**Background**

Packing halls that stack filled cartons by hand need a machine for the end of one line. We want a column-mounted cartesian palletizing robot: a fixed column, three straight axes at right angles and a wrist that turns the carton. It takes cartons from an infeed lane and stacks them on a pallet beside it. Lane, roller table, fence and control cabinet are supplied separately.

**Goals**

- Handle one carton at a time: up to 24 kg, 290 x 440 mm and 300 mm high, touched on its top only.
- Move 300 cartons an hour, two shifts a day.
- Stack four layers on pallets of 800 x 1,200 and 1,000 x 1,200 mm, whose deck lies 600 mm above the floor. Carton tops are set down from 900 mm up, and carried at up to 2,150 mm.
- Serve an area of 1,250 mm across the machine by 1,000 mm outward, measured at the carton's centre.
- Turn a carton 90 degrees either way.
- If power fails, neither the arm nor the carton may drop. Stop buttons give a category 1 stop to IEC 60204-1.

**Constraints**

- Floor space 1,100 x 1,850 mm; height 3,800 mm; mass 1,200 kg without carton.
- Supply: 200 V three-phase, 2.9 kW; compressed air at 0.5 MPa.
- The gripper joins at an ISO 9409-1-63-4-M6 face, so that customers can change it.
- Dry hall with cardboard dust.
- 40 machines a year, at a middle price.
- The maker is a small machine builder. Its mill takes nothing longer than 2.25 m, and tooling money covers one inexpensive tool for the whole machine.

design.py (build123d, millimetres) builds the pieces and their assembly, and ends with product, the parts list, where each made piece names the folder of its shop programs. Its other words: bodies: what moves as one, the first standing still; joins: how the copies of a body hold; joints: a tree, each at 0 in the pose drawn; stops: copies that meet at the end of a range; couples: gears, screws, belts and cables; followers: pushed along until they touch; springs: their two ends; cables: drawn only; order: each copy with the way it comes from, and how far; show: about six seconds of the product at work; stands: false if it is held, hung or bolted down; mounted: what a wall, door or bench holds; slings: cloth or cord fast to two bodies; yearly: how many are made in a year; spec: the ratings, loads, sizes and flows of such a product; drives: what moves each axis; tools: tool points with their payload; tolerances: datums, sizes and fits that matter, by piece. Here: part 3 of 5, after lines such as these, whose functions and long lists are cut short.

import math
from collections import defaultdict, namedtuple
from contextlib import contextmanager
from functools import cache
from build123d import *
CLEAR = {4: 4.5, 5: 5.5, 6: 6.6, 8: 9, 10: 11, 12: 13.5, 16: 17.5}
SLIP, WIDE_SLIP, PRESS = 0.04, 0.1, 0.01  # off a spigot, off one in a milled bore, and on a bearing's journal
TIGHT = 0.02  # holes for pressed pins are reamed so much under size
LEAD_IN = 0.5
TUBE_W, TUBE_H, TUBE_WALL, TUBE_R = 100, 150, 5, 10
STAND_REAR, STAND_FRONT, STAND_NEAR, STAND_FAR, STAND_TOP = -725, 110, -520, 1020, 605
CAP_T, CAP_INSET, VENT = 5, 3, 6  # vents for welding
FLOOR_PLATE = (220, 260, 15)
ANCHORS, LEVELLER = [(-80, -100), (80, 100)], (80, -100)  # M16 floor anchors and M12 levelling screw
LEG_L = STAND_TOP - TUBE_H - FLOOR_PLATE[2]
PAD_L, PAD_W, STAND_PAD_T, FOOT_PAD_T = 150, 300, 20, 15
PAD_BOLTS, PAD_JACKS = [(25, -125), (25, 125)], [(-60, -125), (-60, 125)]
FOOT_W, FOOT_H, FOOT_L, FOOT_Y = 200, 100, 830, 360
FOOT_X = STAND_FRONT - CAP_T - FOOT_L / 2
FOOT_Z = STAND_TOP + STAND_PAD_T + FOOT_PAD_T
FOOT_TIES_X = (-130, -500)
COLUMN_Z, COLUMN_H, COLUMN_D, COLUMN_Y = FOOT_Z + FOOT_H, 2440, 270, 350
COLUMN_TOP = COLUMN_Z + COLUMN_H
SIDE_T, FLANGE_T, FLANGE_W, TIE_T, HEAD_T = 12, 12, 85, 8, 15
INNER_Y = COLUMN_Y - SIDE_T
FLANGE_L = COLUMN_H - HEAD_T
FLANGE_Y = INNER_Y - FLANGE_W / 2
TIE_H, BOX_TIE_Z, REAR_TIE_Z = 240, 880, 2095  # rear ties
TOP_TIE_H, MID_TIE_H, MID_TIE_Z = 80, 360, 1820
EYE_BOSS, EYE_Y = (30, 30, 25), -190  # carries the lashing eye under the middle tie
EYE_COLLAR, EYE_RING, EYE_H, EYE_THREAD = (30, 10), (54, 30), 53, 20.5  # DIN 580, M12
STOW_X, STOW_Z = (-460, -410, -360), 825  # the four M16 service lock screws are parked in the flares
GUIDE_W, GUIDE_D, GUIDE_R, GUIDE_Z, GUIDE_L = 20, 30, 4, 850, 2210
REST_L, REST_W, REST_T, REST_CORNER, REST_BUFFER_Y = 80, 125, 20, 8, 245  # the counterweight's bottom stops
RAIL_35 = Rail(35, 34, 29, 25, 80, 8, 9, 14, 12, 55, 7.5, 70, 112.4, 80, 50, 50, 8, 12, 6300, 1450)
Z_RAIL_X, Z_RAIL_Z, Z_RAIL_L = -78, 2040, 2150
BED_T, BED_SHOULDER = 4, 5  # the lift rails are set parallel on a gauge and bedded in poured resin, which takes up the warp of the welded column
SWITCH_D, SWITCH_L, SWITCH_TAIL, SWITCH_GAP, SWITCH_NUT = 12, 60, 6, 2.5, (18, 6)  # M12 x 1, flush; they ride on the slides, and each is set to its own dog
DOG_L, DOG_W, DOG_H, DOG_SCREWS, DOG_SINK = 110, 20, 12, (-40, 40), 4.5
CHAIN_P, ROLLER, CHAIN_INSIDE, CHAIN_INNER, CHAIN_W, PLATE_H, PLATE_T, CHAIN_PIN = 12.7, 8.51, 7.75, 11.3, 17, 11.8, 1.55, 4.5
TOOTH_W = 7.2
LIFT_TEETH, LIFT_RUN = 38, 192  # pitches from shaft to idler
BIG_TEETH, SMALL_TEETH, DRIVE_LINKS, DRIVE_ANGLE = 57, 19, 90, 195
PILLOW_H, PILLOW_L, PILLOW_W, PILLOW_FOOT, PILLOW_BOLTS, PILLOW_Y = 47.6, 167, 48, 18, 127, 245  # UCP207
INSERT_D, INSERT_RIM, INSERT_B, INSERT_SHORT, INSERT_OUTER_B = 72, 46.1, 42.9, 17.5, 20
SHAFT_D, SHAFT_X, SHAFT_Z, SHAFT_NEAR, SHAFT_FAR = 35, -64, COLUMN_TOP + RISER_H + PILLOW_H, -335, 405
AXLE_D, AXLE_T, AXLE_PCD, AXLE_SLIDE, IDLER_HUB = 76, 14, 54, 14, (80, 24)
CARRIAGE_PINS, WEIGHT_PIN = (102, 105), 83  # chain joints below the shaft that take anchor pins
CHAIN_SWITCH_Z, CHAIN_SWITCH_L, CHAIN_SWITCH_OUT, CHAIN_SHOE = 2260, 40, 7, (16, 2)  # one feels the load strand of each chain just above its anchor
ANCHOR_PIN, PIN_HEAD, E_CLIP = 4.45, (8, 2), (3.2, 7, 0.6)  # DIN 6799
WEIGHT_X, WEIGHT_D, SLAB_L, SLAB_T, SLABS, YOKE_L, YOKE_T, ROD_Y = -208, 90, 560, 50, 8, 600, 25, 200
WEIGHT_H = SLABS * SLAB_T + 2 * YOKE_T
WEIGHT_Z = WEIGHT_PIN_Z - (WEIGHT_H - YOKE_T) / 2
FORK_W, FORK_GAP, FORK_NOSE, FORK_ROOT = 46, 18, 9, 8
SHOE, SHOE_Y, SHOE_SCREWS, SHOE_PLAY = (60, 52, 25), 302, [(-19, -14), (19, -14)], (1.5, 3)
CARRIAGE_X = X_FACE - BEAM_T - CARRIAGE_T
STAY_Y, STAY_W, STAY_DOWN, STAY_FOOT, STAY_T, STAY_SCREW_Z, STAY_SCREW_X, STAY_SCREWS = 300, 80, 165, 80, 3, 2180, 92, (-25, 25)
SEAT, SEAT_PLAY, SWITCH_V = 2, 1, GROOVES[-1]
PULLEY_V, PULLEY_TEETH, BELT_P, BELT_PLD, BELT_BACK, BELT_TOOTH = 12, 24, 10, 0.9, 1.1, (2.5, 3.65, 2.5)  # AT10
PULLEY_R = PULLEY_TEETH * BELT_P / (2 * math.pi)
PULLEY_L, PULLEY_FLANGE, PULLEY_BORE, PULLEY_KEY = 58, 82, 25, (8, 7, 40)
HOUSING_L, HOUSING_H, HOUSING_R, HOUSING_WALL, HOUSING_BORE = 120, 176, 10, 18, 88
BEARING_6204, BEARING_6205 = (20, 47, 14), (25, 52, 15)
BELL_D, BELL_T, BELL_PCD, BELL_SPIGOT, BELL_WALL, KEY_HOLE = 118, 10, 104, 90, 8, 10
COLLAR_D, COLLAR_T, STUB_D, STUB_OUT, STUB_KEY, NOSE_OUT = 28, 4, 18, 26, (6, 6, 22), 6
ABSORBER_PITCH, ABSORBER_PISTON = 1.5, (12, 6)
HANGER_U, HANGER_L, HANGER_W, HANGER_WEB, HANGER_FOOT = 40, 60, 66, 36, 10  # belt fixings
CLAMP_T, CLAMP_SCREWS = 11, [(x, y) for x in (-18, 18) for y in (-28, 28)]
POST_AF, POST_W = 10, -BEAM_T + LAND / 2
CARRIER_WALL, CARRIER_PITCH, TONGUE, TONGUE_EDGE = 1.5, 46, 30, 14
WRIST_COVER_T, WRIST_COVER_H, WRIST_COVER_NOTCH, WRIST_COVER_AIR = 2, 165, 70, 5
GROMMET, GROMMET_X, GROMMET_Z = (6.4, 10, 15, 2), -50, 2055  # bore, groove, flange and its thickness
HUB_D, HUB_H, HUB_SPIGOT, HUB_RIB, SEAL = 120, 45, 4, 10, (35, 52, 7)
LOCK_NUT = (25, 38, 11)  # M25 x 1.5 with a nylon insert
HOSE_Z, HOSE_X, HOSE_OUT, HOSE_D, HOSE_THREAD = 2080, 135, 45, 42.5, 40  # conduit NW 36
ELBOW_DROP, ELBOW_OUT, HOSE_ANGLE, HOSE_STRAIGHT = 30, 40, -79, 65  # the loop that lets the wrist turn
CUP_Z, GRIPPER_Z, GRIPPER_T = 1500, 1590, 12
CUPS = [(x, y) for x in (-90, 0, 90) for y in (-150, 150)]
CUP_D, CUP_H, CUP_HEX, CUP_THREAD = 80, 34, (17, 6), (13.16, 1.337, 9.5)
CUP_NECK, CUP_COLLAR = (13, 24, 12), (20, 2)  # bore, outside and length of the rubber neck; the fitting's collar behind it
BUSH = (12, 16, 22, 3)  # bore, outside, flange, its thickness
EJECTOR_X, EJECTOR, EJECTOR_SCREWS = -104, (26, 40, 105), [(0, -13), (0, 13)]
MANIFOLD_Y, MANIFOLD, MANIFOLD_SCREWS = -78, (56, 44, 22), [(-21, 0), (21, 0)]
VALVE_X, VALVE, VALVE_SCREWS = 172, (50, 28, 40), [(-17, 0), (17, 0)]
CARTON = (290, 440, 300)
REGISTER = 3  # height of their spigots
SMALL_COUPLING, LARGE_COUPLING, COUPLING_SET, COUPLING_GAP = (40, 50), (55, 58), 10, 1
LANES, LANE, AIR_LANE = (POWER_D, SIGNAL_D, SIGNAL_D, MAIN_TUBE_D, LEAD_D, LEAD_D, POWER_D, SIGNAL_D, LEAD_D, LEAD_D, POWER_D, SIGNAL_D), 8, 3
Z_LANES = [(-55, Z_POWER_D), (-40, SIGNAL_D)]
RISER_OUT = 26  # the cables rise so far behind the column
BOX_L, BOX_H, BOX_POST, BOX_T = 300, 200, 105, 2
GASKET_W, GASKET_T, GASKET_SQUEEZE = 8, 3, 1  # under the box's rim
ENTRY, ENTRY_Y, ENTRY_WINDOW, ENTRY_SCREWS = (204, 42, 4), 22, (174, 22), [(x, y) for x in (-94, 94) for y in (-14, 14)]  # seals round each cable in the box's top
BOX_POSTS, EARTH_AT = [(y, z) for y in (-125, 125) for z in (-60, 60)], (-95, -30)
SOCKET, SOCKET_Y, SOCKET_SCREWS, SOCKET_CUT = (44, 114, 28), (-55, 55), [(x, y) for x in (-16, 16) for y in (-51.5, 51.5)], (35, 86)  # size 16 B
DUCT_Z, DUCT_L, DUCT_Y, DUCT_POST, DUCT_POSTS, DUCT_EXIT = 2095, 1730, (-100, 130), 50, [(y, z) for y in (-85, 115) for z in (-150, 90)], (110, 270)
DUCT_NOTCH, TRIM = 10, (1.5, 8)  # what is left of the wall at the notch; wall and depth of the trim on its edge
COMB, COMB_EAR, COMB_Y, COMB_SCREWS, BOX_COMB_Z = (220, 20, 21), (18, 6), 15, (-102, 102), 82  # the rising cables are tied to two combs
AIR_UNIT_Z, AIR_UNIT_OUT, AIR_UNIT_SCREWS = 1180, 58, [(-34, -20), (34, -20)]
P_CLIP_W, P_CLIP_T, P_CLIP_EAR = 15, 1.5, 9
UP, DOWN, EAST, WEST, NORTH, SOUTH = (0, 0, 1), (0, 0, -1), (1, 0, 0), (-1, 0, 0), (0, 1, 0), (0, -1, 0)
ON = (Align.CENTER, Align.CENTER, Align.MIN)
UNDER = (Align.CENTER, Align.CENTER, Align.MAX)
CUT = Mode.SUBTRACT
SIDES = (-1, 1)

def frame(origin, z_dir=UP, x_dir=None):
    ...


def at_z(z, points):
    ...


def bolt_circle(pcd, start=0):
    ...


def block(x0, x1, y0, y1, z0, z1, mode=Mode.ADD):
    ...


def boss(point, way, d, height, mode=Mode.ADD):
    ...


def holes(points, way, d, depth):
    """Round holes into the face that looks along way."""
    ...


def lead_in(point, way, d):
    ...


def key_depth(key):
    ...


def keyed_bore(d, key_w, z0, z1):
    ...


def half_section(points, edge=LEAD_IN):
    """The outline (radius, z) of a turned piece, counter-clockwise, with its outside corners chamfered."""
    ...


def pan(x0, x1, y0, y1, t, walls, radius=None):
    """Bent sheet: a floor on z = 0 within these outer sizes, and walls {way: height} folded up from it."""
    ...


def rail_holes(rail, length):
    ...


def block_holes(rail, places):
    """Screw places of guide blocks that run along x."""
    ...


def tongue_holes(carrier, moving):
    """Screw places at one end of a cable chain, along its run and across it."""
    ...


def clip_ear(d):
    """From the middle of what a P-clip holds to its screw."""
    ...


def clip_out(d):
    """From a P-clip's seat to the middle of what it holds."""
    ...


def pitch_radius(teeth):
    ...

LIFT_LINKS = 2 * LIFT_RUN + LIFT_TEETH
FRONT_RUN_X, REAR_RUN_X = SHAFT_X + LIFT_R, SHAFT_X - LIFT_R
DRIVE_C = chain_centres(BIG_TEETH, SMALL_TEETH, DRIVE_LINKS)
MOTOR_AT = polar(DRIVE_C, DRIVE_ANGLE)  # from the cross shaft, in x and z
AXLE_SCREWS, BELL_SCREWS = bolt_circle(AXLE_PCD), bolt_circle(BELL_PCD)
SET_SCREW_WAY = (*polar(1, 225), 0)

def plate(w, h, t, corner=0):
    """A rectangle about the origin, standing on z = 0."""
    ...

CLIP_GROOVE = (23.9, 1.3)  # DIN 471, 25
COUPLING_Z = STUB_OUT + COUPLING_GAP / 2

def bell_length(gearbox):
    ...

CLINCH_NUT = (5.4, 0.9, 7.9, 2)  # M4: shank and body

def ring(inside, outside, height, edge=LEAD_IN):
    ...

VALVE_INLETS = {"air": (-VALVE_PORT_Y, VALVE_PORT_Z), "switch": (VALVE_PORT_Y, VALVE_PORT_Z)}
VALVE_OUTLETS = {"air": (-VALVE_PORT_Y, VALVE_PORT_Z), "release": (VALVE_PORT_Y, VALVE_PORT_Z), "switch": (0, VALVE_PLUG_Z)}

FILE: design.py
def make_connector_box():
    """Its face is z = 0; the cables leave through the entry in its top. Its corner seams are filled with sealant."""
    depth, entry = BOX_POST + BOX_T - GASKET_T + GASKET_SQUEEZE, BOX_POST + BOX_T - RISER_OUT
    with BuildPart() as part:
        add(pan(-BOX_L / 2, BOX_L / 2, -BOX_H / 2, BOX_H / 2, BOX_T, {way: depth for way in (NORTH, SOUTH, EAST, WEST)}))
        with Locations(frame((ENTRY_Y, BOX_H / 2, entry), NORTH, EAST)):
            Box(*ENTRY_WINDOW, BOX_T, align=UNDER, mode=CUT)
        holes([(ENTRY_Y + x, BOX_H / 2, entry + z) for x, z in ENTRY_SCREWS], NORTH, CLEAR[4], BOX_T)
        holes(at_z(BOX_T, [*BOX_POSTS, EARTH_AT]), UP, CLEAR[6], BOX_T)
        for x in SOCKET_Y:
            block(x - SOCKET_CUT[0] / 2, x + SOCKET_CUT[0] / 2, -SOCKET_CUT[1] / 2, SOCKET_CUT[1] / 2, 0, BOX_T, CUT)
            holes([(x + a, b, BOX_T) for a, b in SOCKET_SCREWS], UP, CLEAR[4], BOX_T)
    return part.part


CAP_HEAD = {4: (7, 3), 5: (8.5, 4), 6: (10, 5), 8: (13, 6), 10: (16, 8), 12: (18, 10), 16: (24, 14)}  # diameter, key
BUTTON_HEAD = {4: (7.6, 2.2, 2.5), 5: (9.5, 2.75, 3), 6: (10.5, 3.3, 4)}  # diameter, height, key
HEXAGON = {12: (18, 7.5), 16: (24, 10)}  # across flats, height of head
NYLON_NUT = {4: (7, 3.2, 5), 5: (8, 4.7, 6.2), 6: (10, 5.2, 7), 10: (16, 8.4, 11.4), 16: (24, 14.8, 19.6)}  # across flats, height of hexagon and in all
WASHER = {6: (6.4, 12, 1.6), 8: (8.4, 16, 1.6), 10: (10.5, 20, 2), 12: (13, 24, 2.5), 16: (17, 30, 3)}


def hexagon(across, z=0):
    with BuildSketch(Plane.XY.offset(z)) as outline:
        RegularPolygon(across / 2, 6, major_radius=False)
    return outline.sketch


def shank(m, length):
    return [(0, -length), (m / 2 - 0.6, -length), (m / 2, 0.6 - length), (m / 2, 0)]


def make_cap_screw(m, length):
    head, key = CAP_HEAD[m]
    with BuildPart() as part:
        revolve(half_section([*shank(m, length), (head / 2, 0), (head / 2, 0.9 * m), (head / 2 - 0.1 * m, m), (0, m)], 0), Axis.Z)
        extrude(hexagon(key, m), -0.55 * m, mode=CUT)
    return part.part


def make_button_screw(m, length):
    head, height, key = BUTTON_HEAD[m]
    with BuildPart() as part:
        revolve(half_section([*shank(m, length), (head / 2, 0), (head / 2, 0.15 * height), (0.4 * head, 0.6 * height), (0.22 * head, height), (0, height)], 0), Axis.Z)
        extrude(hexagon(key, height), -0.6 * height, mode=CUT)
    return part.part


def make_bolt(m, length):
    with BuildPart() as part:
        revolve(half_section([*shank(m, length), (0, 0)], 0), Axis.Z)
        extrude(hexagon(HEXAGON[m][0]), HEXAGON[m][1])
    return part.part


def make_set_screw(m, length):
    with BuildPart() as part:
        revolve(half_section([*shank(m, length), (0, 0)], 0), Axis.Z)
        extrude(hexagon(m / 2), -0.4 * length, mode=CUT)
    return part.part


def make_nut(m, across, height):
    with BuildPart() as part:
        extrude(hexagon(across), height)
        boss((0, 0, 0), UP, m, height, CUT)
    return part.part


def make_nylon_nut(m):
    across, steel, height = NYLON_NUT[m]
    with BuildPart() as part:
        extrude(hexagon(across), steel)
        Cylinder(0.47 * across, height, align=ON)
        boss((0, 0, 0), UP, m, height, CUT)
    return part.part


def make_clinch_nut():
    shank_d, shank_l, body_d, body_h = CLINCH_NUT
    with BuildPart() as part:
        revolve(half_section([(2, -shank_l), (shank_d / 2, -shank_l), (shank_d / 2, 0), (body_d / 2, 0), (body_d / 2, body_h), (2, body_h)], 0), Axis.Z)
    return part.part


CLIP_SEAT = FORK_W + 0.3


def make_anchor_pin():
    """Its head bears on z = 0."""
    head, pin, groove, end = PIN_HEAD[0] / 2, ANCHOR_PIN / 2, E_CLIP[0] / 2, CLIP_SEAT + E_CLIP[2] + 0.05
    with BuildPart() as part:
        revolve(half_section([(0, -PIN_HEAD[1]), (head, -PIN_HEAD[1]), (head, 0), (pin, 0), (pin, CLIP_SEAT), (groove, CLIP_SEAT), (groove, end), (pin, end),
                              (pin, end + 1.5), (pin - LEAD_IN, end + 2), (0, end + 2)], 0), Axis.Z)
    return part.part


def make_e_clip():
    """It opens toward +x."""
    groove, outside, t = E_CLIP
    with BuildPart() as part:
        add(ring(groove, outside, t, 0))
        block(0, outside, -0.42 * groove, 0.42 * groove, 0, t, CUT)
    return part.part


LUG_W, LUG_T, LUG_END, LUG_TUBE, LUG_BORE, LUG_BARREL = 10, 1.7, 18, 5.5, 3.8, 8


def make_ring_terminal():
    """The wire leaves along +x."""
    barrel = LUG_END - LUG_BARREL
    with BuildPart() as part:
        with BuildSketch():
            Circle(LUG_W / 2)
            with Locations((LUG_W / 4, 0)):
                Rectangle(LUG_W / 2 + 0.2, LUG_W)
            Circle(WASHER[6][0] / 2, mode=CUT)
        extrude(amount=LUG_T)
        with BuildSketch(Plane.YZ.offset(LUG_W / 2)):  # the flat palm opens into the tube
            with Locations((0, LUG_T / 2)):
                RectangleRounded(LUG_W, LUG_T, 0.2 * LUG_T)
        with BuildSketch(Plane.YZ.offset(barrel)):
            with Locations((0, LUG_TUBE / 2)):
                RectangleRounded(LUG_TUBE, LUG_TUBE, LUG_TUBE / 2 - 0.02)
        loft()
        boss((barrel, 0, LUG_TUBE / 2), EAST, LUG_TUBE, LUG_BARREL)
        holes([(LUG_END, 0, LUG_TUBE / 2)], EAST, LUG_BORE, LUG_BARREL)
        holes([(barrel + 1.3, 0, LUG_TUBE)], UP, 1.6, LUG_TUBE / 2)  # to see that the wire is home
    return part.part


EARTH_WASHER_D, EARTH_WASHER_T, EARTH_WASHER_TEETH = 11, 0.7, 12


def make_earth_washer():
    with BuildPart() as part:
        with BuildSketch():
            Circle(EARTH_WASHER_D / 2)
            Circle(WASHER[6][0] / 2, mode=CUT)
            with PolarLocations(EARTH_WASHER_D / 2, EARTH_WASHER_TEETH):
                Rectangle(2, 0.4, mode=CUT)
        extrude(amount=EARTH_WASHER_T)
    return part.part


def make_cable_comb():
    length, width, height = COMB
    teeth = length - 2 * COMB_EAR[0]
    with BuildPart() as part:
        Box(length, width, COMB_EAR[1], align=ON)
        with GridLocations(teeth / 12, 1, 12, 1):
            Box(teeth / 12 - 4, width / 2, height, align=ON)
        holes([(y, 0, COMB_EAR[1]) for y in COMB_SCREWS], UP, CLEAR[5], COMB_EAR[1])
    return part.part


def make_washer(m):
    return ring(*WASHER[m], 0)


def make_pin(d, length):
    with BuildPart() as part:
        Cylinder(d / 2, length, align=ON)
        chamfer(part.edges().filter_by(GeomType.CIRCLE), 0.1 * d)
    return part.part


def make_tie_rod(m, length):
    with BuildPart() as part:
        Cylinder(m / 2, length, align=UNDER)
    return part.part


def make_key(key):
    """Its underside is z = 0."""
    with BuildPart() as part:
        with BuildSketch():
            SlotOverall(key[2], key[0])
        extrude(amount=key[1])
    return part.part


def make_circlip():
    with BuildPart() as part:
        add(ring(CLIP_GROOVE[0], 29.5, 1.2, 0))
        block(-17, -13, -5.5, 5.5, 0, 1.2)
        block(-18, 0, -1, 1, 0, 1.2, CUT)
        holes([(-14.6, s * 3.2, 1.2) for s in SIDES], UP, 2, 1.2)
    return part.part


def make_slot_nut():
    with BuildPart() as part:
        with BuildSketch(Plane.YZ):
            Polygon((-6.75, 0), (-6.75, -4), (-4.35, -6.4), (4.35, -6.4), (6.75, -4), (6.75, 0), align=None)
        extrude(amount=11, both=True)
        holes([(0, 0, 0)], UP, 8, 6.4)
    return part.part


def make_standoff(length):
    with BuildPart() as part:
        extrude(hexagon(POST_AF), length)
        revolve(half_section([*shank(6, 10), (0, 0)], 0), Axis.Z)
        holes([(0, 0, length)], UP, 6, 12)
    return part.part


def race_split(size):
    return size[0] + 0.32 * (size[1] - size[0])


def make_inner_ring(size):
    return ring(size[0], race_split(size), size[2])


def make_outer_ring(size):
    return ring(race_split(size) + 0.1, size[1], size[2])


def make_lip_seal():
    inside, outside, height = SEAL[0] / 2 - 0.3, SEAL[1] / 2 + 0.1, SEAL[2]  # lip and rim are drawn into what they press on
    with BuildPart() as part:
        revolve(half_section([(inside + 1, 0), (outside, 0), (outside, height), (outside - 2, height), (outside - 2, 2), (inside + 2.5, 2),
                              (inside + 2.5, height - 1), (inside, height - 2)], 0), Axis.Z)
    return part.part


def make_lock_nut():
    with BuildPart() as part:
        add(ring(*LOCK_NUT))
        with Locations((0, 0, LOCK_NUT[2] / 2)):
            with PolarLocations(LOCK_NUT[1] / 2, 4):
                Box(4, 5, LOCK_NUT[2], mode=CUT)
    return part.part


def rail_section(rail, play):
    w, n, h = rail.w / 2 + play, rail.waist / 2 + play, rail.h
    half = [(w, -play), (w, 0.45 * h), (n, 0.58 * h), (n, 0.68 * h), (w, 0.8 * h), (w, 0.95 * h + play), (w - 0.05 * h, h + play)]
    with BuildSketch(Plane.YZ) as section:
        Polygon(*half, *[(-y, z) for y, z in reversed(half)], align=None)
    return section.sketch


def make_rail(rail, length):
    with BuildPart() as part:
        extrude(rail_section(rail, 0), length / 2, both=True)
        places = [(x, 0, rail.h) for x in rail_holes(rail, length)]
        holes(places, UP, rail.hole, rail.h)
        holes(places, UP, rail.head, rail.sink)
    return part.part


def make_guide_block(rail):
    with BuildPart() as part:
        block(-rail.steel_l / 2, rail.steel_l / 2, -rail.block_w / 2, rail.block_w / 2, rail.gap, rail.top)
        chamfer(part.edges().filter_by(Axis.X).group_by(Axis.Z)[-1], 0.8)
        block(-rail.block_l / 2, rail.block_l / 2, 1 - rail.block_w / 2, rail.block_w / 2 - 1, rail.gap, rail.top - 2)  # end caps and wipers
        extrude(rail_section(rail, 0.05), rail.block_l, both=True, mode=CUT)
        holes(at_z(rail.top, block_holes(rail, [(0, 0)])), UP, rail.thread, rail.deep)
    return part.part


def make_buffer(buffer):
    """A hollow barrel that bulges as it gives, on a central screw."""
    r, h, head, wall = buffer.d / 2, buffer.h, buffer.head / 2, buffer.d / 6
    with BuildPart() as part:
        with BuildSketch(Plane.XZ):
            with BuildLine():
                ThreePointArc((head, 0), (r, h / 2), (head, h))
                Polyline((head, h), (head - wall, h), (head - wall, wall), (0, wall), *shank(buffer.thread, buffer.stud), (head, 0))
            make_face()
        revolve(axis=Axis.Z)
    return part.part


def piston_seat(absorber):
    """Where the piston lies against the front of its bore, with the rod out."""
    return absorber.length - 12


def make_absorber(absorber):
    """Threaded all along, from its rear end at z = 0."""
    with BuildPart() as part:
        revolve(half_section([(0, 0), (absorber.d / 2, 0), (absorber.d / 2, absorber.length), (0, absorber.length)], 1), Axis.Z)
        holes([(0, 0, absorber.length)], UP, absorber.rod + 0.1, absorber.length / 2)
        holes([(0, 0, piston_seat(absorber))], UP, ABSORBER_PISTON[0] + 0.1, absorber.length / 2)
    return part.part


def make_absorber_rod(absorber):
    tip = absorber.length + absorber.stroke
    with BuildPart() as part:
        boss((0, 0, tip), UP, *absorber.head)
        fillet(part.edges().sort_by(Axis.Z)[-1], 1.5)
        boss((0, 0, tip), DOWN, absorber.rod, tip - piston_seat(absorber))
        boss((0, 0, piston_seat(absorber)), DOWN, *ABSORBER_PISTON)
    return part.part


def make_rail_bed():
    """Lies on the side plate, z = 0, and rises as a shoulder on both sides of the rail."""
    with BuildPart() as part:
        add(plate(Z_RAIL_L, RAIL_35.w + 2 * BED_SHOULDER, BED_T + BED_SHOULDER))
        with Locations((0, 0, BED_T)):
            Box(Z_RAIL_L, RAIL_35.w, BED_SHOULDER, align=ON, mode=CUT)
        holes([(x, 0, BED_T) for x in rail_holes(RAIL_35, Z_RAIL_L)], UP, RAIL_35.hole, BED_T)
    return part.part


def make_eye_bolt():
    outside, inside = EYE_RING
    with BuildPart() as part:
        with Locations(frame((0, 0, EYE_H - outside / 2), NORTH)):
            Torus((outside + inside) / 4, (outside - inside) / 4)
        block(-outside, outside, -outside, outside, -outside, EYE_COLLAR[1] / 2, CUT)
        revolve(half_section([*shank(12, EYE_THREAD), (EYE_COLLAR[0] / 2, 0), (EYE_COLLAR[0] / 2, EYE_COLLAR[1] / 2 + 1), (0, EYE_COLLAR[1])], 0), Axis.Z)
    return part.part


def make_switch(length=SWITCH_L):
    """It senses at z = 0."""
    with BuildPart() as part:
        Cylinder(SWITCH_D / 2, length, align=UNDER)
        boss((0, 0, -length), DOWN, 8, SWITCH_TAIL)
    return part.part


CHAIN_SWITCH_X = CARRIAGE_X - STAY_T - CHAIN_SWITCH_OUT
PLUNGER_OUT = CHAIN_SWITCH_X - FRONT_RUN_X - PLATE_H / 2 - 0.05


def make_chain_switch():
    with BuildPart() as part:
        add(make_switch(CHAIN_SWITCH_L))
        holes([(0, 0, 0)], UP, 6.1, CHAIN_SWITCH_L / 2)
    return part.part


def make_chain_switch_plunger():
    with BuildPart() as part:
        boss((0, 0, PLUNGER_OUT), DOWN, *CHAIN_SHOE)
        boss((0, 0, PLUNGER_OUT), DOWN, 6, PLUNGER_OUT + CHAIN_SWITCH_L / 2)
    return part.part


def make_p_clip(d):
    """Seats on z = 0, round a cable that runs along x; its ear lies toward +y."""
    with BuildPart() as part:
        block(-P_CLIP_W / 2, P_CLIP_W / 2, 0, clip_ear(d) + 6, 0, P_CLIP_T)
        boss((-P_CLIP_W / 2, 0, clip_out(d)), EAST, d + 2 * P_CLIP_T - 0.2, P_CLIP_W)
        boss((-P_CLIP_W / 2, 0, clip_out(d)), EAST, d - 0.4, P_CLIP_W, CUT)
        holes([(0, clip_ear(d), P_CLIP_T)], UP, CLEAR[5], P_CLIP_T)
    return part.part


def lane_y(k):
    return SOCKET_Y[1] + (k - (len(LANES) - 1) / 2) * LANE

def make_cable_entry():
    """A split frame with a rubber insert, which seats on z = 0."""
    t = ENTRY[2]
    with BuildPart() as part:
        add(plate(*ENTRY, 4))
        add(plate(*ENTRY_WINDOW, 3 * t, 4))
        holes(at_z(t, ENTRY_SCREWS), UP, CLEAR[4], t)
        for y, d in Z_LANES + [(lane_y(k), d) for k, d in enumerate(LANES) if k != AIR_LANE]:
            holes([(y - ENTRY_Y, 0, 3 * t)], UP, d, 3 * t)
    return part.part


def make_box_gasket():
    with BuildPart() as part:
        add(plate(BOX_L - BOX_T + GASKET_W, BOX_H - BOX_T + GASKET_W, GASKET_T))
        Box(BOX_L - BOX_T - GASKET_W, BOX_H - BOX_T - GASKET_W, GASKET_T, align=ON, mode=CUT)
    return part.part


def make_edge_trim():
    """Grips the three edges of the duct's notch; drawn where it sits on the duct."""
    (wall, deep), (y0, y1), top, x = TRIM, DUCT_EXIT, DUCT_POST + BOX_T - 1, DUCT_Y[1]
    with BuildPart() as part:
        block(x - BOX_T - wall, x + wall, y0 - deep, y1 + deep, DUCT_NOTCH - deep / 2, top)
        block(x - BOX_T, x, y0 - deep, y1 + deep, 0, top, CUT)
        block(x - BOX_T, x, y0, y1, DUCT_NOTCH, top)
        block(x - BOX_T - wall, x + wall, y0 + wall, y1 - wall, DUCT_NOTCH + wall, top, CUT)
    return part.part


def make_pillow_block():
    foot = -PILLOW_H
    with BuildPart() as part:
        block(-PILLOW_L / 2, PILLOW_L / 2, foot, foot + PILLOW_FOOT, -PILLOW_W / 2, PILLOW_W / 2)
        fillet(part.edges().filter_by(Axis.Y), 12)
        with BuildSketch():
            Circle(45.4)
            Polygon((-49, foot + 1), (49, foot + 1), (45, 0), (-45, 0), align=None)
        extrude(amount=16.5, both=True)
        boss((0, 44, 0), NORTH, 7, 12)  # grease nipple
        Cylinder(INSERT_D / 2 - 3, PILLOW_W, mode=CUT)
        Cylinder(INSERT_D / 2, INSERT_OUTER_B, mode=CUT)
        holes([(s * PILLOW_BOLTS / 2, foot + PILLOW_FOOT, 0) for s in SIDES], NORTH, 17, PILLOW_FOOT)
    return part.part


def make_insert_outer_ring():
    with BuildPart() as part:
        Cylinder(INSERT_D / 2, INSERT_OUTER_B)
        Cylinder(INSERT_RIM / 2 + 0.05, INSERT_OUTER_B, mode=CUT)
        Cylinder(INSERT_RIM / 2 + 3.05, 10.1, mode=CUT)
    return part.part


INSERT_GRUB_Z = INSERT_B - INSERT_SHORT - 4.6


def make_insert_inner_ring():
    with BuildPart() as part:
        with Locations((0, 0, -INSERT_SHORT)):
            add(ring(SHAFT_D, INSERT_RIM, INSERT_B))
        with Locations((0, 0, -5)):
            add(ring(INSERT_RIM - 1, INSERT_RIM + 6, 10, 0))  # the row of balls
        holes([(INSERT_RIM / 2, 0, INSERT_GRUB_Z)], EAST, 8, INSERT_RIM / 2 - 10)
    return part.part


def sprocket_teeth(teeth, phase):
    """The toothed plate, centred on z = 0, with a gap at the angle phase."""
    r, seat = pitch_radius(teeth), 0.51 * ROLLER
    with BuildPart() as part:
        with BuildSketch():
            Circle(r + 0.3 * ROLLER)
            with PolarLocations(r, teeth, phase):
                Circle(seat, mode=CUT)
                Polygon((-1.9, -3.9), (3.5, -6), (3.5, 6), (-1.9, 3.9), align=None, mode=CUT)
        extrude(amount=TOOTH_W / 2, both=True)
    return part.part


def sprocket_screw_z(hub):
    return hub[1] / 2 + 3


def make_sprocket(teeth, hub, bore, key_w, phase=0):
    with BuildPart() as part:
        add(sprocket_teeth(teeth, phase))
        boss((0, 0, -TOOTH_W / 2), UP, *hub)
        keyed_bore(bore, key_w, -TOOTH_W / 2, hub[1] - TOOTH_W / 2)
        holes([(-hub[0] / 2, 0, sprocket_screw_z(hub))], WEST, 8, hub[0] / 2)
    return part.part


def make_idler_sprocket():
    with BuildPart() as part:
        add(sprocket_teeth(LIFT_TEETH, 0))
        Cylinder(IDLER_HUB[0] / 2, IDLER_HUB[1])
        Cylinder(BEARING_6205[1] / 2 - 3, IDLER_HUB[1], mode=CUT)
        boss((0, 0, BEARING_6205[2] / 2), DOWN, BEARING_6205[1] - TIGHT, IDLER_HUB[1], CUT)
    return part.part


def chain_joints(n1, n2, links, distance):
    """The pins of a chain round wheels at the origin and at x = distance, clockwise from the top of the first."""
    r1, r2 = pitch_radius(n1), pitch_radius(n2)
    a = math.asin((r1 - r2) / distance)
    run, wrap = distance * math.cos(a) / CHAIN_P, n2 * (0.5 - a / math.pi)
    joints = []
    for s in range(links):
        if s < run:
            joints.append(Vector(r1 * math.sin(a), r1 * math.cos(a)) + Vector(math.cos(a), -math.sin(a)) * s * CHAIN_P)
        elif s < run + wrap:
            joints.append(Vector(distance, 0) + Vector(0, r2).rotate(Axis.Z, -math.degrees(a) - (s - run) * 360 / n2))
        elif s < 2 * run + wrap:
            joints.append(Vector(distance + r2 * math.sin(a), -r2 * math.cos(a)) - Vector(math.cos(a), math.sin(a)) * (s - run - wrap) * CHAIN_P)
        else:
            joints.append(Vector(0, -r1).rotate(Axis.Z, math.degrees(a) - (s - 2 * run - wrap) * 360 / n1))
    return joints


@cache
def chain_link(inner, open_ends=()):
    """An inner link with its rollers, or an outer link with its pins; an anchor pin goes through an open end."""
    ends = [(s * CHAIN_P / 2, 0) for s in SIDES]
    width, inside = (CHAIN_INNER, CHAIN_INSIDE) if inner else (CHAIN_INNER + 0.1 + 2 * PLATE_T, CHAIN_INNER + 0.1)
    with BuildPart() as link:
        with BuildSketch():
            SlotCenterToCenter(CHAIN_P, PLATE_H)
        extrude(amount=width / 2, both=True)
        Box(3 * CHAIN_P, PLATE_H, inside, mode=CUT)
        for k, end in enumerate(ends):
            with Locations(end):
                if inner:
                    Cylinder(ROLLER / 2, CHAIN_INSIDE)
                if inner or k in open_ends:
                    Cylinder(CHAIN_PIN / 2 + 0.03, CHAIN_W, mode=CUT)
                else:
                    Cylinder(CHAIN_PIN / 2, CHAIN_W)
    return link.part.solid()


def make_chain(n1, n2, links, distance, anchors=()):
    joints = chain_joints(n1, n2, links, distance)
    solids = []
    for k, (p, q) in enumerate(zip(joints, joints[1:] + joints[:1])):
        link = chain_link(k % 2 == 0, tuple(end for end in (0, 1) if k % 2 and k + end in anchors))
        solids.append(link.moved(Location((p + q) / 2, (0, 0, math.degrees(math.atan2(q.Y - p.Y, q.X - p.X))))))
    return Part(Compound(solids).wrapped)


def make_lift_chain():
    return make_chain(LIFT_TEETH, LIFT_TEETH, LIFT_LINKS, LIFT_RUN * CHAIN_P, (*CARRIAGE_PINS, LIFT_LINKS - LIFT_TEETH // 2 - WEIGHT_PIN))


def belt_point(s, h, distance):
    """The point s along the belt, clockwise from the top of the first pulley, and h outside the pitch line."""
    r, wrap = PULLEY_R + h, math.pi * PULLEY_R
    if s < distance:
        return s, r
    if s < distance + wrap:
        return distance + r * math.sin((s - distance) / PULLEY_R), r * math.cos((s - distance) / PULLEY_R)
    if s < 2 * distance + wrap:
        return 2 * distance + wrap - s, -r
    return -r * math.sin((s - 2 * distance - wrap) / PULLEY_R), -r * math.cos((s - 2 * distance - wrap) / PULLEY_R)


def make_belt(slide):
    distance, (tip, root, deep) = slide.length + HOUSING_L, BELT_TOOTH
    tooth = [(-root, -BELT_PLD), (-tip, -BELT_PLD - deep), (tip, -BELT_PLD - deep), (root, -BELT_PLD)]
    inside = [belt_point((k + 0.5) * BELT_P + u, h, distance) for k in range(2 * distance // BELT_P + PULLEY_TEETH) for u, h in tooth]
    with BuildPart() as part:
        with BuildSketch():
            with Locations((distance / 2, 0)):
                SlotCenterToCenter(distance, 2 * (PULLEY_R + BELT_BACK))
            Polygon(*inside, align=None, mode=CUT)
        extrude(amount=slide.belt_w / 2, both=True)
    return part.part


def make_pulley(slide):
    tip, root, deep = BELT_TOOTH
    r, face = PULLEY_R - BELT_PLD - 0.03, slide.belt_w + 2
    with BuildPart() as part:
        with BuildSketch():
            Circle(r)
            with PolarLocations(r, PULLEY_TEETH, 180 / PULLEY_TEETH):
                Polygon((-deep - 0.2, -tip), (0.2, -root - 0.2), (0.2, root + 0.2), (-deep - 0.2, tip), align=None, mode=CUT)
        extrude(amount=face / 2, both=True)
        for s in SIDES:
            boss((0, 0, s * face / 2), (0, 0, s), PULLEY_FLANGE, 1.5)
        Cylinder(22, PULLEY_L)
        keyed_bore(PULLEY_BORE, PULLEY_KEY[0], -PULLEY_L / 2, PULLEY_L / 2)
        for s in SIDES:
            lead_in((0, 0, s * PULLEY_L / 2), (0, 0, s), PULLEY_BORE)
    return part.part


def make_belt_clamp():
    """A toothed plate; the belt's lands lie on z = 0."""
    tip, root, deep = BELT_TOOTH
    with BuildPart() as part:
        Box(HANGER_L, HANGER_W, CLAMP_T, align=UNDER)
        with BuildSketch(Plane.XZ):
            with GridLocations(BELT_P, 1, HANGER_L // BELT_P, 1):
                Polygon((-root - 0.05, 0), (-tip - 0.05, -deep - 0.1), (tip + 0.05, -deep - 0.1), (root + 0.05, 0), align=None)
        extrude(amount=HANGER_W / 2, both=True, mode=CUT)
        holes(at_z(0, CLAMP_SCREWS), UP, 5, CLAMP_T)
    return part.part


def shaft_key(d, key_w, z0, z1):
    block(0, d / 2 + {5: 2, 6: 2.5, 8: 3}[key_w], -key_w / 2, key_w / 2, z0, z1)


def motor_sockets(motor):
    """Where the power and the encoder cable plug in."""
    return [(0, motor.side / 2 + 16, z) for z in (36 - motor.length, 11 - motor.length)]


def make_motor(motor):
    """Flange on z = 0, shaft toward +z."""
    screws, cap = bolt_circle(motor.pcd, 45), 22
    with BuildPart() as part:
        Box(motor.side, motor.side, motor.length - cap, align=UNDER)
        chamfer(part.edges().filter_by(Axis.Z), 0.05 * motor.side)
        with Locations(at_z(-motor.flange, screws)):
            Box(2.2 * motor.screw + 4, 2.2 * motor.screw + 4, motor.length, align=UNDER, mode=CUT)
        boss((0, 0, cap - motor.length), DOWN, 0.85 * motor.side, cap)  # encoder
        boss((0, 0, 0), UP, motor.spigot - SLIP, REGISTER - 0.2)
        for x, y, z in motor_sockets(motor):
            boss((x, y, z), SOUTH, 18, 16 + 0.12 * motor.side)
        holes(at_z(0, screws), UP, CLEAR[motor.screw], motor.flange)
        holes([(0, 0, REGISTER)], UP, motor.shaft + 0.1, motor.length - 10)
        holes([(0, 0, -motor.flange - 5)], UP, motor.side / 2 + 0.6, motor.length / 2 + 0.2)
    return part.part


def make_rotor(motor):
    with BuildPart() as part:
        boss((0, 0, motor.shaft_l), DOWN, motor.shaft, motor.shaft_l + motor.length - 16)
        boss((0, 0, -motor.flange - 5.1), DOWN, motor.side / 2, motor.length / 2)
        shaft_key(motor.shaft, motor.key, 8, motor.shaft_l - 2)
    return part.part


def motor_seat(gearbox):
    return -gearbox.length - gearbox.adapter


def make_gearbox(gearbox, motor):
    """Output face on z = 0, output shaft toward +z."""
    side, back = max(gearbox.d, motor.side), motor_seat(gearbox)
    with BuildPart() as part:
        block(-side / 2, side / 2, -side / 2, side / 2, back, -gearbox.length)
        chamfer(part.edges().filter_by(Axis.Z), 0.05 * side)
        Cylinder(gearbox.d / 2, gearbox.length, align=UNDER)
        boss((0, 0, 0), UP, gearbox.spigot - SLIP, REGISTER)
        holes([(0, 0, REGISTER)], UP, gearbox.shaft + 0.1, 20)
        holes([(0, 0, -12)], UP, 0.7 * gearbox.d, gearbox.length - 17)
        holes([(0, 0, back)], DOWN, motor.shaft + 12.1, gearbox.adapter + 6)
        holes([(0, 0, back)], DOWN, motor.spigot, REGISTER)
        holes(at_z(0, bolt_circle(gearbox.pcd, 45)), UP, gearbox.screw, 2 * gearbox.screw)
        holes(at_z(back, bolt_circle(motor.pcd, 45)), DOWN, motor.screw, 2 * motor.screw)
    return part.part


def make_planet_carrier(gearbox):
    with BuildPart() as part:
        boss((0, 0, -12.1), DOWN, 0.7 * gearbox.d - 0.4, gearbox.length - 17.2)
        boss((0, 0, -13), UP, gearbox.shaft, gearbox.shaft_l + 13)
        shaft_key(gearbox.shaft, gearbox.key, gearbox.shaft_l - 21, gearbox.shaft_l - 3)
        holes([(0, 0, -gearbox.length)], DOWN, 12.1, gearbox.length / 2 + 0.1)
    return part.part


def make_sun_shaft(gearbox, motor):
    back = motor_seat(gearbox)
    with BuildPart() as part:
        boss((0, 0, back + REGISTER), UP, motor.shaft + 12, gearbox.adapter + 2)
        boss((0, 0, -gearbox.length), UP, 12, gearbox.length / 2)
        keyed_bore(motor.shaft, motor.key, back, back + motor.shaft_l)
    return part.part


def make_coupling(size, gearbox):
    d, half = size[0], size[1] / 2
    with BuildPart() as part:
        Cylinder(d / 2, 2 * half)
        with Locations((0, 0, -3)):
            add(ring(d - 3, d + 1, 6, 0), mode=CUT)  # the elastomer star
        keyed_bore(STUB_D, STUB_KEY[0], -half, 0)
        keyed_bore(gearbox.shaft, gearbox.key, 0, half)
        holes([Vector(SET_SCREW_WAY) * d / 2 + (0, 0, s * COUPLING_SET) for s in SIDES], SET_SCREW_WAY, 6, d / 2)
    return part.part


def carrier_side(carrier, inset):
    """The side view of a cable chain: its bend bulges toward -x, the fixed run lies at -y."""
    outer, inner = carrier.r - inset, carrier.r - carrier.h + inset
    with BuildSketch() as side:
        with BuildLine():
            Polyline((0, -outer), (carrier.fixed, -outer), (carrier.fixed, -inner), (0, -inner))
            ThreePointArc((0, -inner), (-inner, 0), (0, inner))
            Polyline((0, inner), (carrier.moving, inner), (carrier.moving, outer), (0, outer))
            ThreePointArc((0, outer), (-outer, 0), (0, -outer))
        make_face()
    return side.sketch


def tongue_y(carrier, moving):
    """The face of a tongue that lies on its bracket."""
    return -carrier.r if not moving else carrier.r - carrier.h * carrier.inner_tongue


def make_cable_chain(carrier):
    wall, middle = CARRIER_WALL, carrier.r - carrier.h / 2
    turn = round(math.pi * middle / CARRIER_PITCH)
    links = [Pos(x, -middle) for x in range(CARRIER_PITCH, carrier.fixed - 20, CARRIER_PITCH)]
    links += [Rot(0, 0, -180 * k / turn) * Pos(0, -middle) for k in range(turn + 1)]
    links += [Pos(x, middle) * Rot(0, 0, 180) for x in range(CARRIER_PITCH, carrier.moving - 20, CARRIER_PITCH)]
    with BuildPart() as part:
        extrude(carrier_side(carrier, 0), carrier.w / 2, both=True)
        extrude(carrier_side(carrier, wall), carrier.w / 2 - wall, both=True, mode=CUT)
        with Locations(links):
            Box(12, carrier.h + 4, carrier.w - 2 * wall, mode=CUT)  # gaps between the cross bars
            with Locations((0, carrier.h / 2)):
                Box(4, carrier.h, carrier.w, mode=CUT)  # the links open toward the inside of the bend
        for moving, end in ((False, carrier.fixed), (True, carrier.moving)):
            y = tongue_y(carrier, moving)
            up = 1 if not moving or carrier.inner_tongue else -1
            block(end, end + TONGUE, y, y + up * wall, -carrier.w / 2, carrier.w / 2)
            holes([(x, y, z) for x, z in tongue_holes(carrier, moving)], (0, -up, 0), CLEAR[5], wall)
    return part.part


def make_connector():
    """Bulkhead housing with its plugged hood; it seats on z = 0."""
    w, length, height = SOCKET
    with BuildPart() as part:
        add(plate(w, length, 4, 4))
        add(plate(w, length - 24, height, 4))
        add(plate(w - 4, length - 28, height + 45, 8))
        boss((0, 0, height + 45), UP, 32, 20)
        block(-16, 16, -40, 40, -12, 0)
        holes(at_z(4, SOCKET_SCREWS), UP, CLEAR[4], 4)
    return part.part


def make_air_unit():
    """Filter, regulator and gauge on their bracket, which seats on z = 0; y is up."""
    out = AIR_UNIT_OUT
    with BuildPart() as part:
        block(-41, 41, -28, 14, 0, 3)
        block(-10, 10, -14, 14, 0, out)
        block(-26, 26, -24, 24, out - 26, out + 26)
        boss((0, 24, out), NORTH, 48, 50)
        boss((0, 74, out), NORTH, 36, 48)
        boss((0, -24, out), SOUTH, 48, 90)
        boss((0, -114, out), SOUTH, 16, 22)
        boss((0, 0, out + 26), UP, 42, 16)
        boss((-38, 0, out), EAST, 16, 76)  # G1/4 ports with push-in fittings
        holes(at_z(3, AIR_UNIT_SCREWS), UP, CLEAR[6], 3)
    return part.part


def make_hose_fitting():
    """An elbow that seats on z = 0, with the conduit toward +x."""
    with BuildPart() as part:
        boss((0, 0, 0), DOWN, HOSE_D + 10, ELBOW_DROP + HOSE_D / 2 + 6)
        fillet(part.edges().sort_by(Axis.Z)[0], 4)
        boss((0, 0, -ELBOW_DROP), EAST, HOSE_D + 6, ELBOW_OUT)
        boss((0, 0, 0), UP, HOSE_THREAD, 12)
        holes([(0, 0, 12)], UP, HOSE_THREAD - 8, ELBOW_DROP + 30)
        boss((0, 0, -ELBOW_DROP), EAST, HOSE_THREAD - 10, ELBOW_OUT, CUT)
        holes([(ELBOW_OUT, 0, -ELBOW_DROP)], EAST, HOSE_D + 0.5, 14)
    return part.part


def make_grommet():
    bore, groove, flange, lip = GROMMET[0] / 2, GROMMET[1] / 2, GROMMET[2] / 2, GROMMET[3]
    with BuildPart() as part:
        revolve(half_section([(bore, -lip), (flange, -lip), (flange, 0), (groove, 0), (groove, WRIST_COVER_T), (groove + 1, WRIST_COVER_T), (groove + 1, WRIST_COVER_T + lip), (bore, WRIST_COVER_T + lip)], 0), Axis.Z)
    return part.part


def make_bush():
    bore, outside, flange, flange_t = BUSH
    with BuildPart() as part:
        revolve(half_section([(bore / 2, -flange_t), (flange / 2, -flange_t), (flange / 2, 0), (outside / 2 + TIGHT, 0), (outside / 2 + TIGHT, GRIPPER_T), (bore / 2, GRIPPER_T)], 0.4), Axis.Z)
    return part.part


def make_cup_fitting():
    with BuildPart() as part:
        extrude(hexagon(CUP_HEX[0]), -CUP_HEX[1])
        revolve(half_section([(0, 0), (CUP_THREAD[0] / 2, 0), (CUP_THREAD[0] / 2, CUP_THREAD[2]), (0, CUP_THREAD[2])]), Axis.Z)
        boss((0, 0, -CUP_HEX[1]), DOWN, CUP_NECK[0], CUP_NECK[2])
        boss((0, 0, -CUP_HEX[1] - CUP_NECK[2]), DOWN, *CUP_COLLAR)
        Cylinder(3, 50, mode=CUT)
    return part.part


def make_cup():
    top, lip, bore, neck = -CUP_HEX[1], CUP_D / 2, CUP_NECK[0] / 2, CUP_NECK[1] / 2
    foot = top - CUP_NECK[2]
    bellows = [(lip - 3, top - 16), (lip - 3, top - 20), (20, top - 26), (lip, top - CUP_H)]
    with BuildPart() as part:
        revolve(half_section([(neck, top), (neck, foot + 2), *bellows, *[(r - 4, z) for r, z in reversed(bellows)], (neck, foot), (bore, foot), (bore, top)], 0), Axis.Z)
    return part.part


FITTING_H = 22


def make_tube_fitting():
    with BuildPart() as part:
        extrude(hexagon(12), 8)
        Cylinder(5.75, FITTING_H, align=ON)
        Cylinder(2.5, 4, align=UNDER)
        Cylinder(1.25, 2 * FITTING_H, mode=CUT)
        holes([(0, 0, FITTING_H)], UP, 6.2, 15)
    return part.part


def fitted_block(size, screws):
    """The body of an air part that is screwed to the gripper plate from below."""
    with BuildPart() as part:
        add(plate(*size, 2))
        holes(at_z(0, screws), DOWN, 4, 9)
    return part.part


EJECTOR_PORTS = {"air": ((0, 12, EJECTOR[2] + 10), UP), "release": ((EJECTOR[0] / 2 + 10, 10, 85), EAST),
                 "vacuum": ((0, -EJECTOR[1] / 2 - 10, 25), SOUTH), "switch": ((0, EJECTOR[1] / 2 + 10, 60), NORTH)}
MANIFOLD_PORTS = [(x / 5, y / 14, MANIFOLD[2] + 8) for x, y in CUPS]


def make_ejector():
    with BuildPart() as part:
        add(fitted_block(EJECTOR, EJECTOR_SCREWS))
        boss((0, -8, EJECTOR[2]), UP, 20, 46)  # silencer
        for point, way in EJECTOR_PORTS.values():
            boss(point, -Vector(way), 14, 10)
    return part.part


def make_manifold():
    with BuildPart() as part:
        add(fitted_block(MANIFOLD, MANIFOLD_SCREWS))
        for point in MANIFOLD_PORTS:
            boss(point, DOWN, 12, 8)
        boss((-MANIFOLD[0] / 2, 0, 14), WEST, 14, 8)
    return part.part


def make_valve():
    with BuildPart() as part:
        add(fitted_block(VALVE, VALVE_SCREWS))
        for s, ports in zip(SIDES, (VALVE_OUTLETS, VALVE_INLETS)):
            for y, z in ports.values():
                boss((s * (VALVE[0] / 2 - 2), y, z - GRIPPER_T), (s, 0, 0), 13, 12)
    return part.part


def make_carton():
    with BuildPart() as part:
        Box(*CARTON, align=UNDER)
        fillet(part.edges(), 3)
    return part.part


# ================================================================ where each copy sits, and in which order it goes on
places, bodies, joins, order, standard = defaultdict(list), defaultdict(list), [], [], {}
frames, benches = [Location()], [order]
ORIGIN = [(0, 0, 0)]
STANDARDS = {"Cap screw": "ISO4762", "Button screw": "ISO7380", "Bolt": "ISO4017", "Set screw": "ISO4026"}


def world(point):
    return [round(c, 3) for c in (frames[-1] * Pos(point)).position]


def heading(way):
    return [round(c, 6) for c in (frames[-1] * Pos(way)).position - frames[-1].position]


def against(way):
    return tuple(-Vector(way))


@contextmanager
def within(place):
    frames.append(frames[-1] * place)
    yield
    frames.pop()


def enter(name, body, spots=ORIGIN):
    first = len(places[name]) + 1
    places[name] += [frames[-1] * (spot if isinstance(spot, Location) else Pos(spot)) for spot in spots]
    copies = [f"{name}-{k}" for k in range(first, len(places[name]) + 1)]
    bodies[body] += copies
    return copies


def step(copies, way=UP, travel=300, **how):
    benches[-1].append({"put": list(copies), **(how or {"from": heading(way), "travel": travel})})


def put(name, body, spots=ORIGIN, way=UP, travel=300, **how):
    copies = enter(name, body, spots)
    step(copies, way, travel, **how)
    return copies


@contextmanager
def bench(name, way, travel=300, **how):
    """What is put inside is built aside, and then goes on as one."""
    benches.append([])
    yield
    order.append({"group": name, "steps": benches.pop()})
    step(["@" + name], way, travel, **how)


def join(kind, copies, *others):
    joins.extend([copy, other, kind] for copy in copies for other in others)


def screws(kind, m, length, body, points, way, washer=False, **how):
    """Their heads, or the washers under them, bear at these points of a face that looks along way."""
    if washer:
        standard[f"Washer M{m}"] = f"ISO7089 M{m}"
        put(f"Washer M{m}", body, [frame(point, way) for point in points], way, 10)
        points = [Vector(point) + Vector(way) * WASHER[m][2] for point in points]
    name = f"{kind} M{m}x{length}"
    standard[name] = f"{STANDARDS[kind]} M{m}x{length}"
    return put(name, body, [frame(point, way) for point in points], way, length + 5, **how)


def nuts(m, body, points, way):
    """Self-locking nuts on these points of a face that looks along way."""
    standard[f"Nut M{m}"] = f"ISO10511 M{m}"
    return put(f"Nut M{m}", body, [frame(point, way) for point in points], way, 2 * m + 5)


def dowels(d, length, body, points, way, *into):
    """They are driven in from the side that way looks to, until their tips reach these points."""
    name = f"Dowel {d}x{length}"
    standard[name] = f"ISO2338 {d}x{length}"
    copies = put(name, body, [frame(point, way) for point in points], way, length + 30)
    join("press", copies, *into)
    return copies


def fit_key(name, key, d, z, body):
    return put(name, body, [frame((d / 2 - key_depth(key), 0, z), EAST, UP)], EAST, 20)


def fit_bearing(number, fixed, turning, z, way):
    inner, outer = enter(f"Inner ring {number}", turning, [(0, 0, z)]), enter(f"Outer ring {number}", fixed, [(0, 0, z)])
    step(inner + outer, way, 150)
    return inner, outer


def fit_gearbox(axis, fixed, turning):
    case, carrier, sun = enter(f"{axis} gearbox", fixed), enter(f"{axis} planet carrier", turning), enter(f"{axis} sun shaft", f"{axis} rotor")
    step(case + carrier + sun, DOWN, 100)


def fit_motor(axis, motor, gearbox, fixed, turn):
    """In the frame of its gearbox; turn sets the side that its sockets look to."""
    with within(Pos(0, 0, motor_seat(gearbox))):
        step(enter(f"{axis} motor", fixed, [Rot(0, 0, turn)]) + enter(f"{axis} motor rotor", f"{axis} rotor"), DOWN, 80)
        screws("Cap screw", motor.screw, 20 if motor.screw > 6 else 16, fixed, at_z(-motor.flange, bolt_circle(motor.pcd, 45)), DOWN)
        axles[f"{axis} rotor"] = (fixed, world(ORIGIN[0]), heading(UP))
        with within(Rot(0, 0, turn)):
            sockets[axis] = [world(point) for point in motor_sockets(motor)]


def fit_servo(axis, size, motor, gearbox, fixed, turning, turn, bell_screw):
    """In the frame of the bell: gearbox, bell and coupling go on as one, then the motor."""
    length = bell_length(gearbox)
    gearbox_frame = frame((0, 0, length), DOWN, EAST)
    with bench(f"{axis} gearing", UP, 80):
        with within(gearbox_frame):
            fit_gearbox(axis, fixed, turning)
        put(f"{size} bell", fixed, way=DOWN, travel=100)
        screws("Cap screw", gearbox.screw, 16, fixed, at_z(length - BELL_WALL, bolt_circle(gearbox.pcd, 45)), DOWN)
        put(f"{size} coupling", turning, [(0, 0, COUPLING_Z)], DOWN, 80)
    screws("Cap screw", 6, bell_screw, fixed, at_z(BELL_T, BELL_SCREWS), UP)
    for s, shaft in zip(SIDES, (STUB_D, gearbox.shaft)):
        screws("Set screw", 6, 10, turning, [Vector(SET_SCREW_WAY) * (shaft / 2 + 10) + (0, 0, COUPLING_Z + s * COUPLING_SET)], SET_SCREW_WAY)
    with within(gearbox_frame):
        fit_motor(axis, motor, gearbox, fixed, turn)


def fit_rail(name, rail, length, fixed, moving, blocks_at, screw):
    put(name, fixed, travel=60)
    screws("Cap screw", rail.screw, screw, fixed, [(x, 0, rail.h - rail.sink) for x in rail_holes(rail, length)], UP)
    put(f"Guide block {rail.size}", moving, [(x, 0, 0) for x in blocks_at], EAST, length / 2 - min(blocks_at) + rail.block_l)


def fit_stop_screws(stop, body):
    screws("Cap screw", stop.screw, stop.screw_l, body, [(s * stop.screws_apart / 2, stop.out - stop.sink, stop.heel) for s in SIDES], NORTH)


def fit_absorber(word, slide, fixed, rod):
    """In the frame of its stop; the rod is a body of its own, which the striker presses in."""
    stop, seat = slide.stop, [(0, slide.stop.reach, 0)]
    with bench(f"{rod} stop", NORTH, 100):
        put(f"{word} stop", fixed)
        case, rod_copy = enter(f"{word} absorber", fixed, seat), enter(f"{word} absorber rod", rod, seat)
        step(case + rod_copy, UP, stop.t + 10)
        put(f"{word} absorber nut", fixed, [(0, stop.reach, stop.t)], UP, slide.absorber.length + 30)
    fit_stop_screws(stop, fixed)
    absorbers.append((rod, slide, fixed, world(seat[0]), heading(DOWN), *case, *rod_copy, f"{word} striker-1"))


def fit_dogs(body, spots):
    put("Switch dog", body, spots, UP, 20)
    screws("Cap screw", 4, 20, body, [(spot * Pos(u, 0, DOG_H - DOG_SINK)).position for spot in spots for u in DOG_SCREWS], UP)


def fit_switches(axis, body, points, back):
    """In the frame of the face that the dogs lie on; the plate that carries the switches begins at z = back."""
    face = DOG_H + SWITCH_GAP
    put("Limit switch", body, [frame(point, DOWN, EAST) for point in at_z(face, points)], UP, SWITCH_L + 30)
    put("Switch nut", body, [frame(point, DOWN, EAST) for point in at_z(back, points)], DOWN, back)
    switch_tails[axis] += [world(point) for point in at_z(face + SWITCH_L + SWITCH_TAIL, points)]


def fit_striker(word, slide, body, u, grip):
    """In the frame of its beam."""
    back = slide.rail.top - SEAT
    put(f"{word} striker", body, [(u, 0, back)], DOWN, 20)
    screws("Cap screw", slide.striker.screw, slide.striker.screw_l, body, [(u + x, 0, back + grip) for x in slide.striker.screws], UP)
    fit_switches(slide.name, body, [(u + x, SWITCH_V) for x in slide.switches], back)


def fit_clips(d, body, seats, way, ear, sheet=0):
    """P-clips on these points of a face that looks along way, with their ears toward ear; a sheet takes nuts."""
    put(f"P-clip {int(d)}", body, [frame(seat, way, Vector(ear).cross(Vector(way))) for seat in seats], way, 10)
    ears = [Vector(seat) + Vector(ear) * clip_ear(d) for seat in seats]
    screws("Button screw", 5, 12 if sheet else 10, body, [point + Vector(way) * P_CLIP_T for point in ears], way)
    if sheet:
        nuts(5, body, [point - Vector(way) * sheet for point in ears], against(way))


axles, sockets, switch_tails, lift_buffers, strike_plates, absorbers = {}, {}, defaultdict(list), [], [], []
STAND_X = (STAND_REAR + TUBE_W / 2, STAND_FRONT - TUBE_W / 2)
STAND_Z = STAND_TOP - TUBE_H / 2
PADS = [frame((x - s * PAD_BOLTS[0][0], side * FOOT_Y, 0), UP, (s, 0, 0)) for s, x in zip(SIDES, STAND_X) for side in SIDES]
LEGS = [(x, y) for x in STAND_X for y in (STAND_NEAR + CAP_T + TUBE_H / 2, STAND_FAR - CAP_T - TUBE_H / 2)]


def fit_stand():
    plates = put("Floor plate", "frame", at_z(0, LEGS))
    levellers = [(x + LEVELLER[0], y + LEVELLER[1]) for x, y in LEGS]
    put("Leveller nut", "frame", at_z(FLOOR_PLATE[2], levellers), UP, 20)
    screws("Bolt", 12, 35, "frame", at_z(35, levellers), UP)
    legs = put("Stand leg", "frame", at_z(FLOOR_PLATE[2] + LEG_L / 2, LEGS))
    beams = put("Stand beam", "frame", [frame((x, (STAND_NEAR + STAND_FAR) / 2, STAND_Z), SOUTH, EAST) for x in STAND_X])
    crossings = (STAND_NEAR + CAP_T + TUBE_W / 2, FOOT_Y, STAND_FAR - CAP_T - TUBE_W / 2)
    join("weld", put("Stand cross beam", "frame", [frame((sum(STAND_X) / 2, y, STAND_Z), EAST, NORTH) for y in crossings]), *beams)
    for k, (leg, plate_under) in enumerate(zip(legs, plates)):
        join("weld", [leg], plate_under, beams[k // 2])
    for x, beam_copy in zip(STAND_X, beams):
        for y, way in ((STAND_NEAR + CAP_T, SOUTH), (STAND_FAR - CAP_T, NORTH)):
            join("weld", put("Stand cap", "frame", [frame((x, y, STAND_Z), way, EAST)], way, 50), beam_copy)
    for k, pad in enumerate(put("Stand pad", "frame", [Pos(0, 0, STAND_TOP) * pad for pad in PADS])):
        join("weld", [pad], beams[k // 2])


def upright_frame(x, y, z):
    return frame((x, y, z), SOUTH, EAST)


def fit_column():
    with bench("column", UP, 300):
        pads = put("Foot pad", "frame", [Pos(0, 0, FOOT_Z - FOOT_PAD_T) * pad for pad in PADS])
        feet = put("Foot", "frame", [frame((FOOT_X, s * FOOT_Y, FOOT_Z + FOOT_H / 2), EAST, NORTH) for s in SIDES])
        join("weld", put("Foot tie", "frame", [upright_frame(x, 0, FOOT_Z + FOOT_H / 2) for x in FOOT_TIES_X]), *feet)
        flanges = defaultdict(list)
        for k, (s, foot) in enumerate(zip(SIDES, feet)):
            join("weld", pads[k::2], foot)
            for end in SIDES:
                join("weld", put("Foot cap", "frame", [frame((FOOT_X + end * FOOT_L / 2, s * FOOT_Y, FOOT_Z + FOOT_H / 2), (end, 0, 0), NORTH)], (end, 0, 0), 50), foot)
            side = put("Far side plate" if s > 0 else "Near side plate", "frame", [upright_frame(0, COLUMN_Y if s > 0 else -INNER_Y, COLUMN_Z)])
            join("weld", side, foot)
            join("weld", put("Weight guide", "frame", [(WEIGHT_X, s * (INNER_Y - GUIDE_D / 2), GUIDE_Z)], (0, -s, 0), 100), *side)
            for name, x in (("Front flange", -FLANGE_T / 2), ("Rear flange", FLANGE_T / 2 - COLUMN_D)):
                flange = put(name, "frame", [frame((x - s * FLANGE_T / 2, s * FLANGE_Y, COLUMN_Z), (s, 0, 0), (0, s, 0))], (0, -s, 0), 100)
                join("weld", flange, *side, foot)
                flanges[name] += flange
            rest = frame((FLANGE_T - COLUMN_D, s * INNER_Y, GUIDE_Z - REST_T * (s < 0)), (0, 0, -s), EAST)
            join("weld", put("Weight rest", "frame", [rest], (0, -s, 0), 150), *side, *flange)
        top = COLUMN_Z + FLANGE_L
        for name, way, ties in (("Front flange", EAST, [("Middle tie", -TIE_T, MID_TIE_Z), ("Top tie", -FLANGE_T, top)]),
                                ("Rear flange", WEST, [("Duct tie", -COLUMN_D, REAR_TIE_Z), ("Box tie", -COLUMN_D, BOX_TIE_Z), ("Top tie", -COLUMN_D, top)])):
            for tie, x, z in ties:
                join("weld", put(tie, "frame", [frame((x, 0, z), EAST, NORTH)], way, 100), *flanges[name])
        under = MID_TIE_Z - MID_TIE_H / 2
        join("weld", put("Eye boss", "frame", [(-TIE_T - EYE_BOSS[0] / 2, EYE_Y, under)], WEST, 50), "Middle tie-1")
    pad_top = FOOT_Z - FOOT_PAD_T
    for pad in PADS:
        screws("Bolt", 12, 80, "frame", [(pad * Pos(x, y, pad_top + 80)).position for x, y in PAD_JACKS], UP)
    screws("Bolt", 16, 35, "frame", [(pad * Pos(x, y, FOOT_Z)).position for pad in PADS for x, y in PAD_BOLTS], UP, washer=True)
    screws("Bolt", 16, 90, "frame", [(STOW_X[0], -COLUMN_Y, STOW_Z)], SOUTH)
    screws("Bolt", 16, 90, "frame", [(x, COLUMN_Y, STOW_Z) for x in STOW_X], NORTH)
    put("Eye bolt", "frame", [frame((-TIE_T - EYE_BOSS[0] / 2, EYE_Y, under), DOWN, EAST)], DOWN, 30)
    put("Lift buffer", "frame", [(WEIGHT_X, s * REST_BUFFER_Y, GUIDE_Z) for s in SIDES], UP, 30)


ROD_OUT = 25


def fit_counterweight():
    stack = SLABS * SLAB_T / 2
    with within(Pos(WEIGHT_X, 0, WEIGHT_Z)), bench("counterweight", UP, COLUMN_TOP - WEIGHT_Z + WEIGHT_H):
        put("Weight yoke", "counterweight", [frame((0, 0, -stack), DOWN, EAST)])
        for k in range(SLABS):
            put("Weight slab", "counterweight", [(0, 0, k * SLAB_T - stack)], UP, 60)
        put("Weight yoke", "counterweight", [(0, 0, stack)], UP, 60)
        put("Tie rod", "counterweight", [(0, s * ROD_Y, WEIGHT_H / 2 + ROD_OUT) for s in SIDES], UP, WEIGHT_H + 3 * ROD_OUT)
        put("Eye bolt", "counterweight", [frame((0, 0, WEIGHT_H / 2), UP, NORTH)], UP, 30)
        for end in SIDES:
            with within(frame((0, 0, end * WEIGHT_H / 2), (0, 0, end), EAST)):
                put("Washer M16", "counterweight", [(0, s * ROD_Y, 0) for s in SIDES], UP, 40)
                nuts(16, "counterweight", [(0, s * ROD_Y, WASHER[16][2]) for s in SIDES], UP)
                shoes = [frame((0, s * SHOE_Y, 0), UP, (s, 0, 0)) for s in SIDES]
                put("Guide shoe", "counterweight", shoes, UP, 40)
                screws("Cap screw", 6, 40, "counterweight", [(shoe * Pos(x, y, SHOE[2])).position for shoe in shoes for x, y in SHOE_SCREWS], UP, washer=True)


SHAFT_FRAME = frame((SHAFT_X, 0, SHAFT_Z), NORTH, EAST)
DRIVE_LEAN = math.degrees(math.asin((pitch_radius(BIG_TEETH) - pitch_radius(SMALL_TEETH)) / DRIVE_C))
BIG_PHASE = DRIVE_ANGLE + 90 - DRIVE_LEAN
SMALL_PHASE = BIG_PHASE + DRIVE_C * math.cos(math.radians(DRIVE_LEAN)) / CHAIN_P * 360 / SMALL_TEETH
MOTOR_X, MOTOR_Z = SHAFT_X + MOTOR_AT[0], SHAFT_Z + MOTOR_AT[1]


def fit_sprocket(name, body, place, hub, bore, way):
    with within(place):
        put(name, body, way=way, travel=150)
        screws("Set screw", 8, 12, body, [(-bore / 2 - 12, 0, sprocket_screw_z(hub))], WEST)
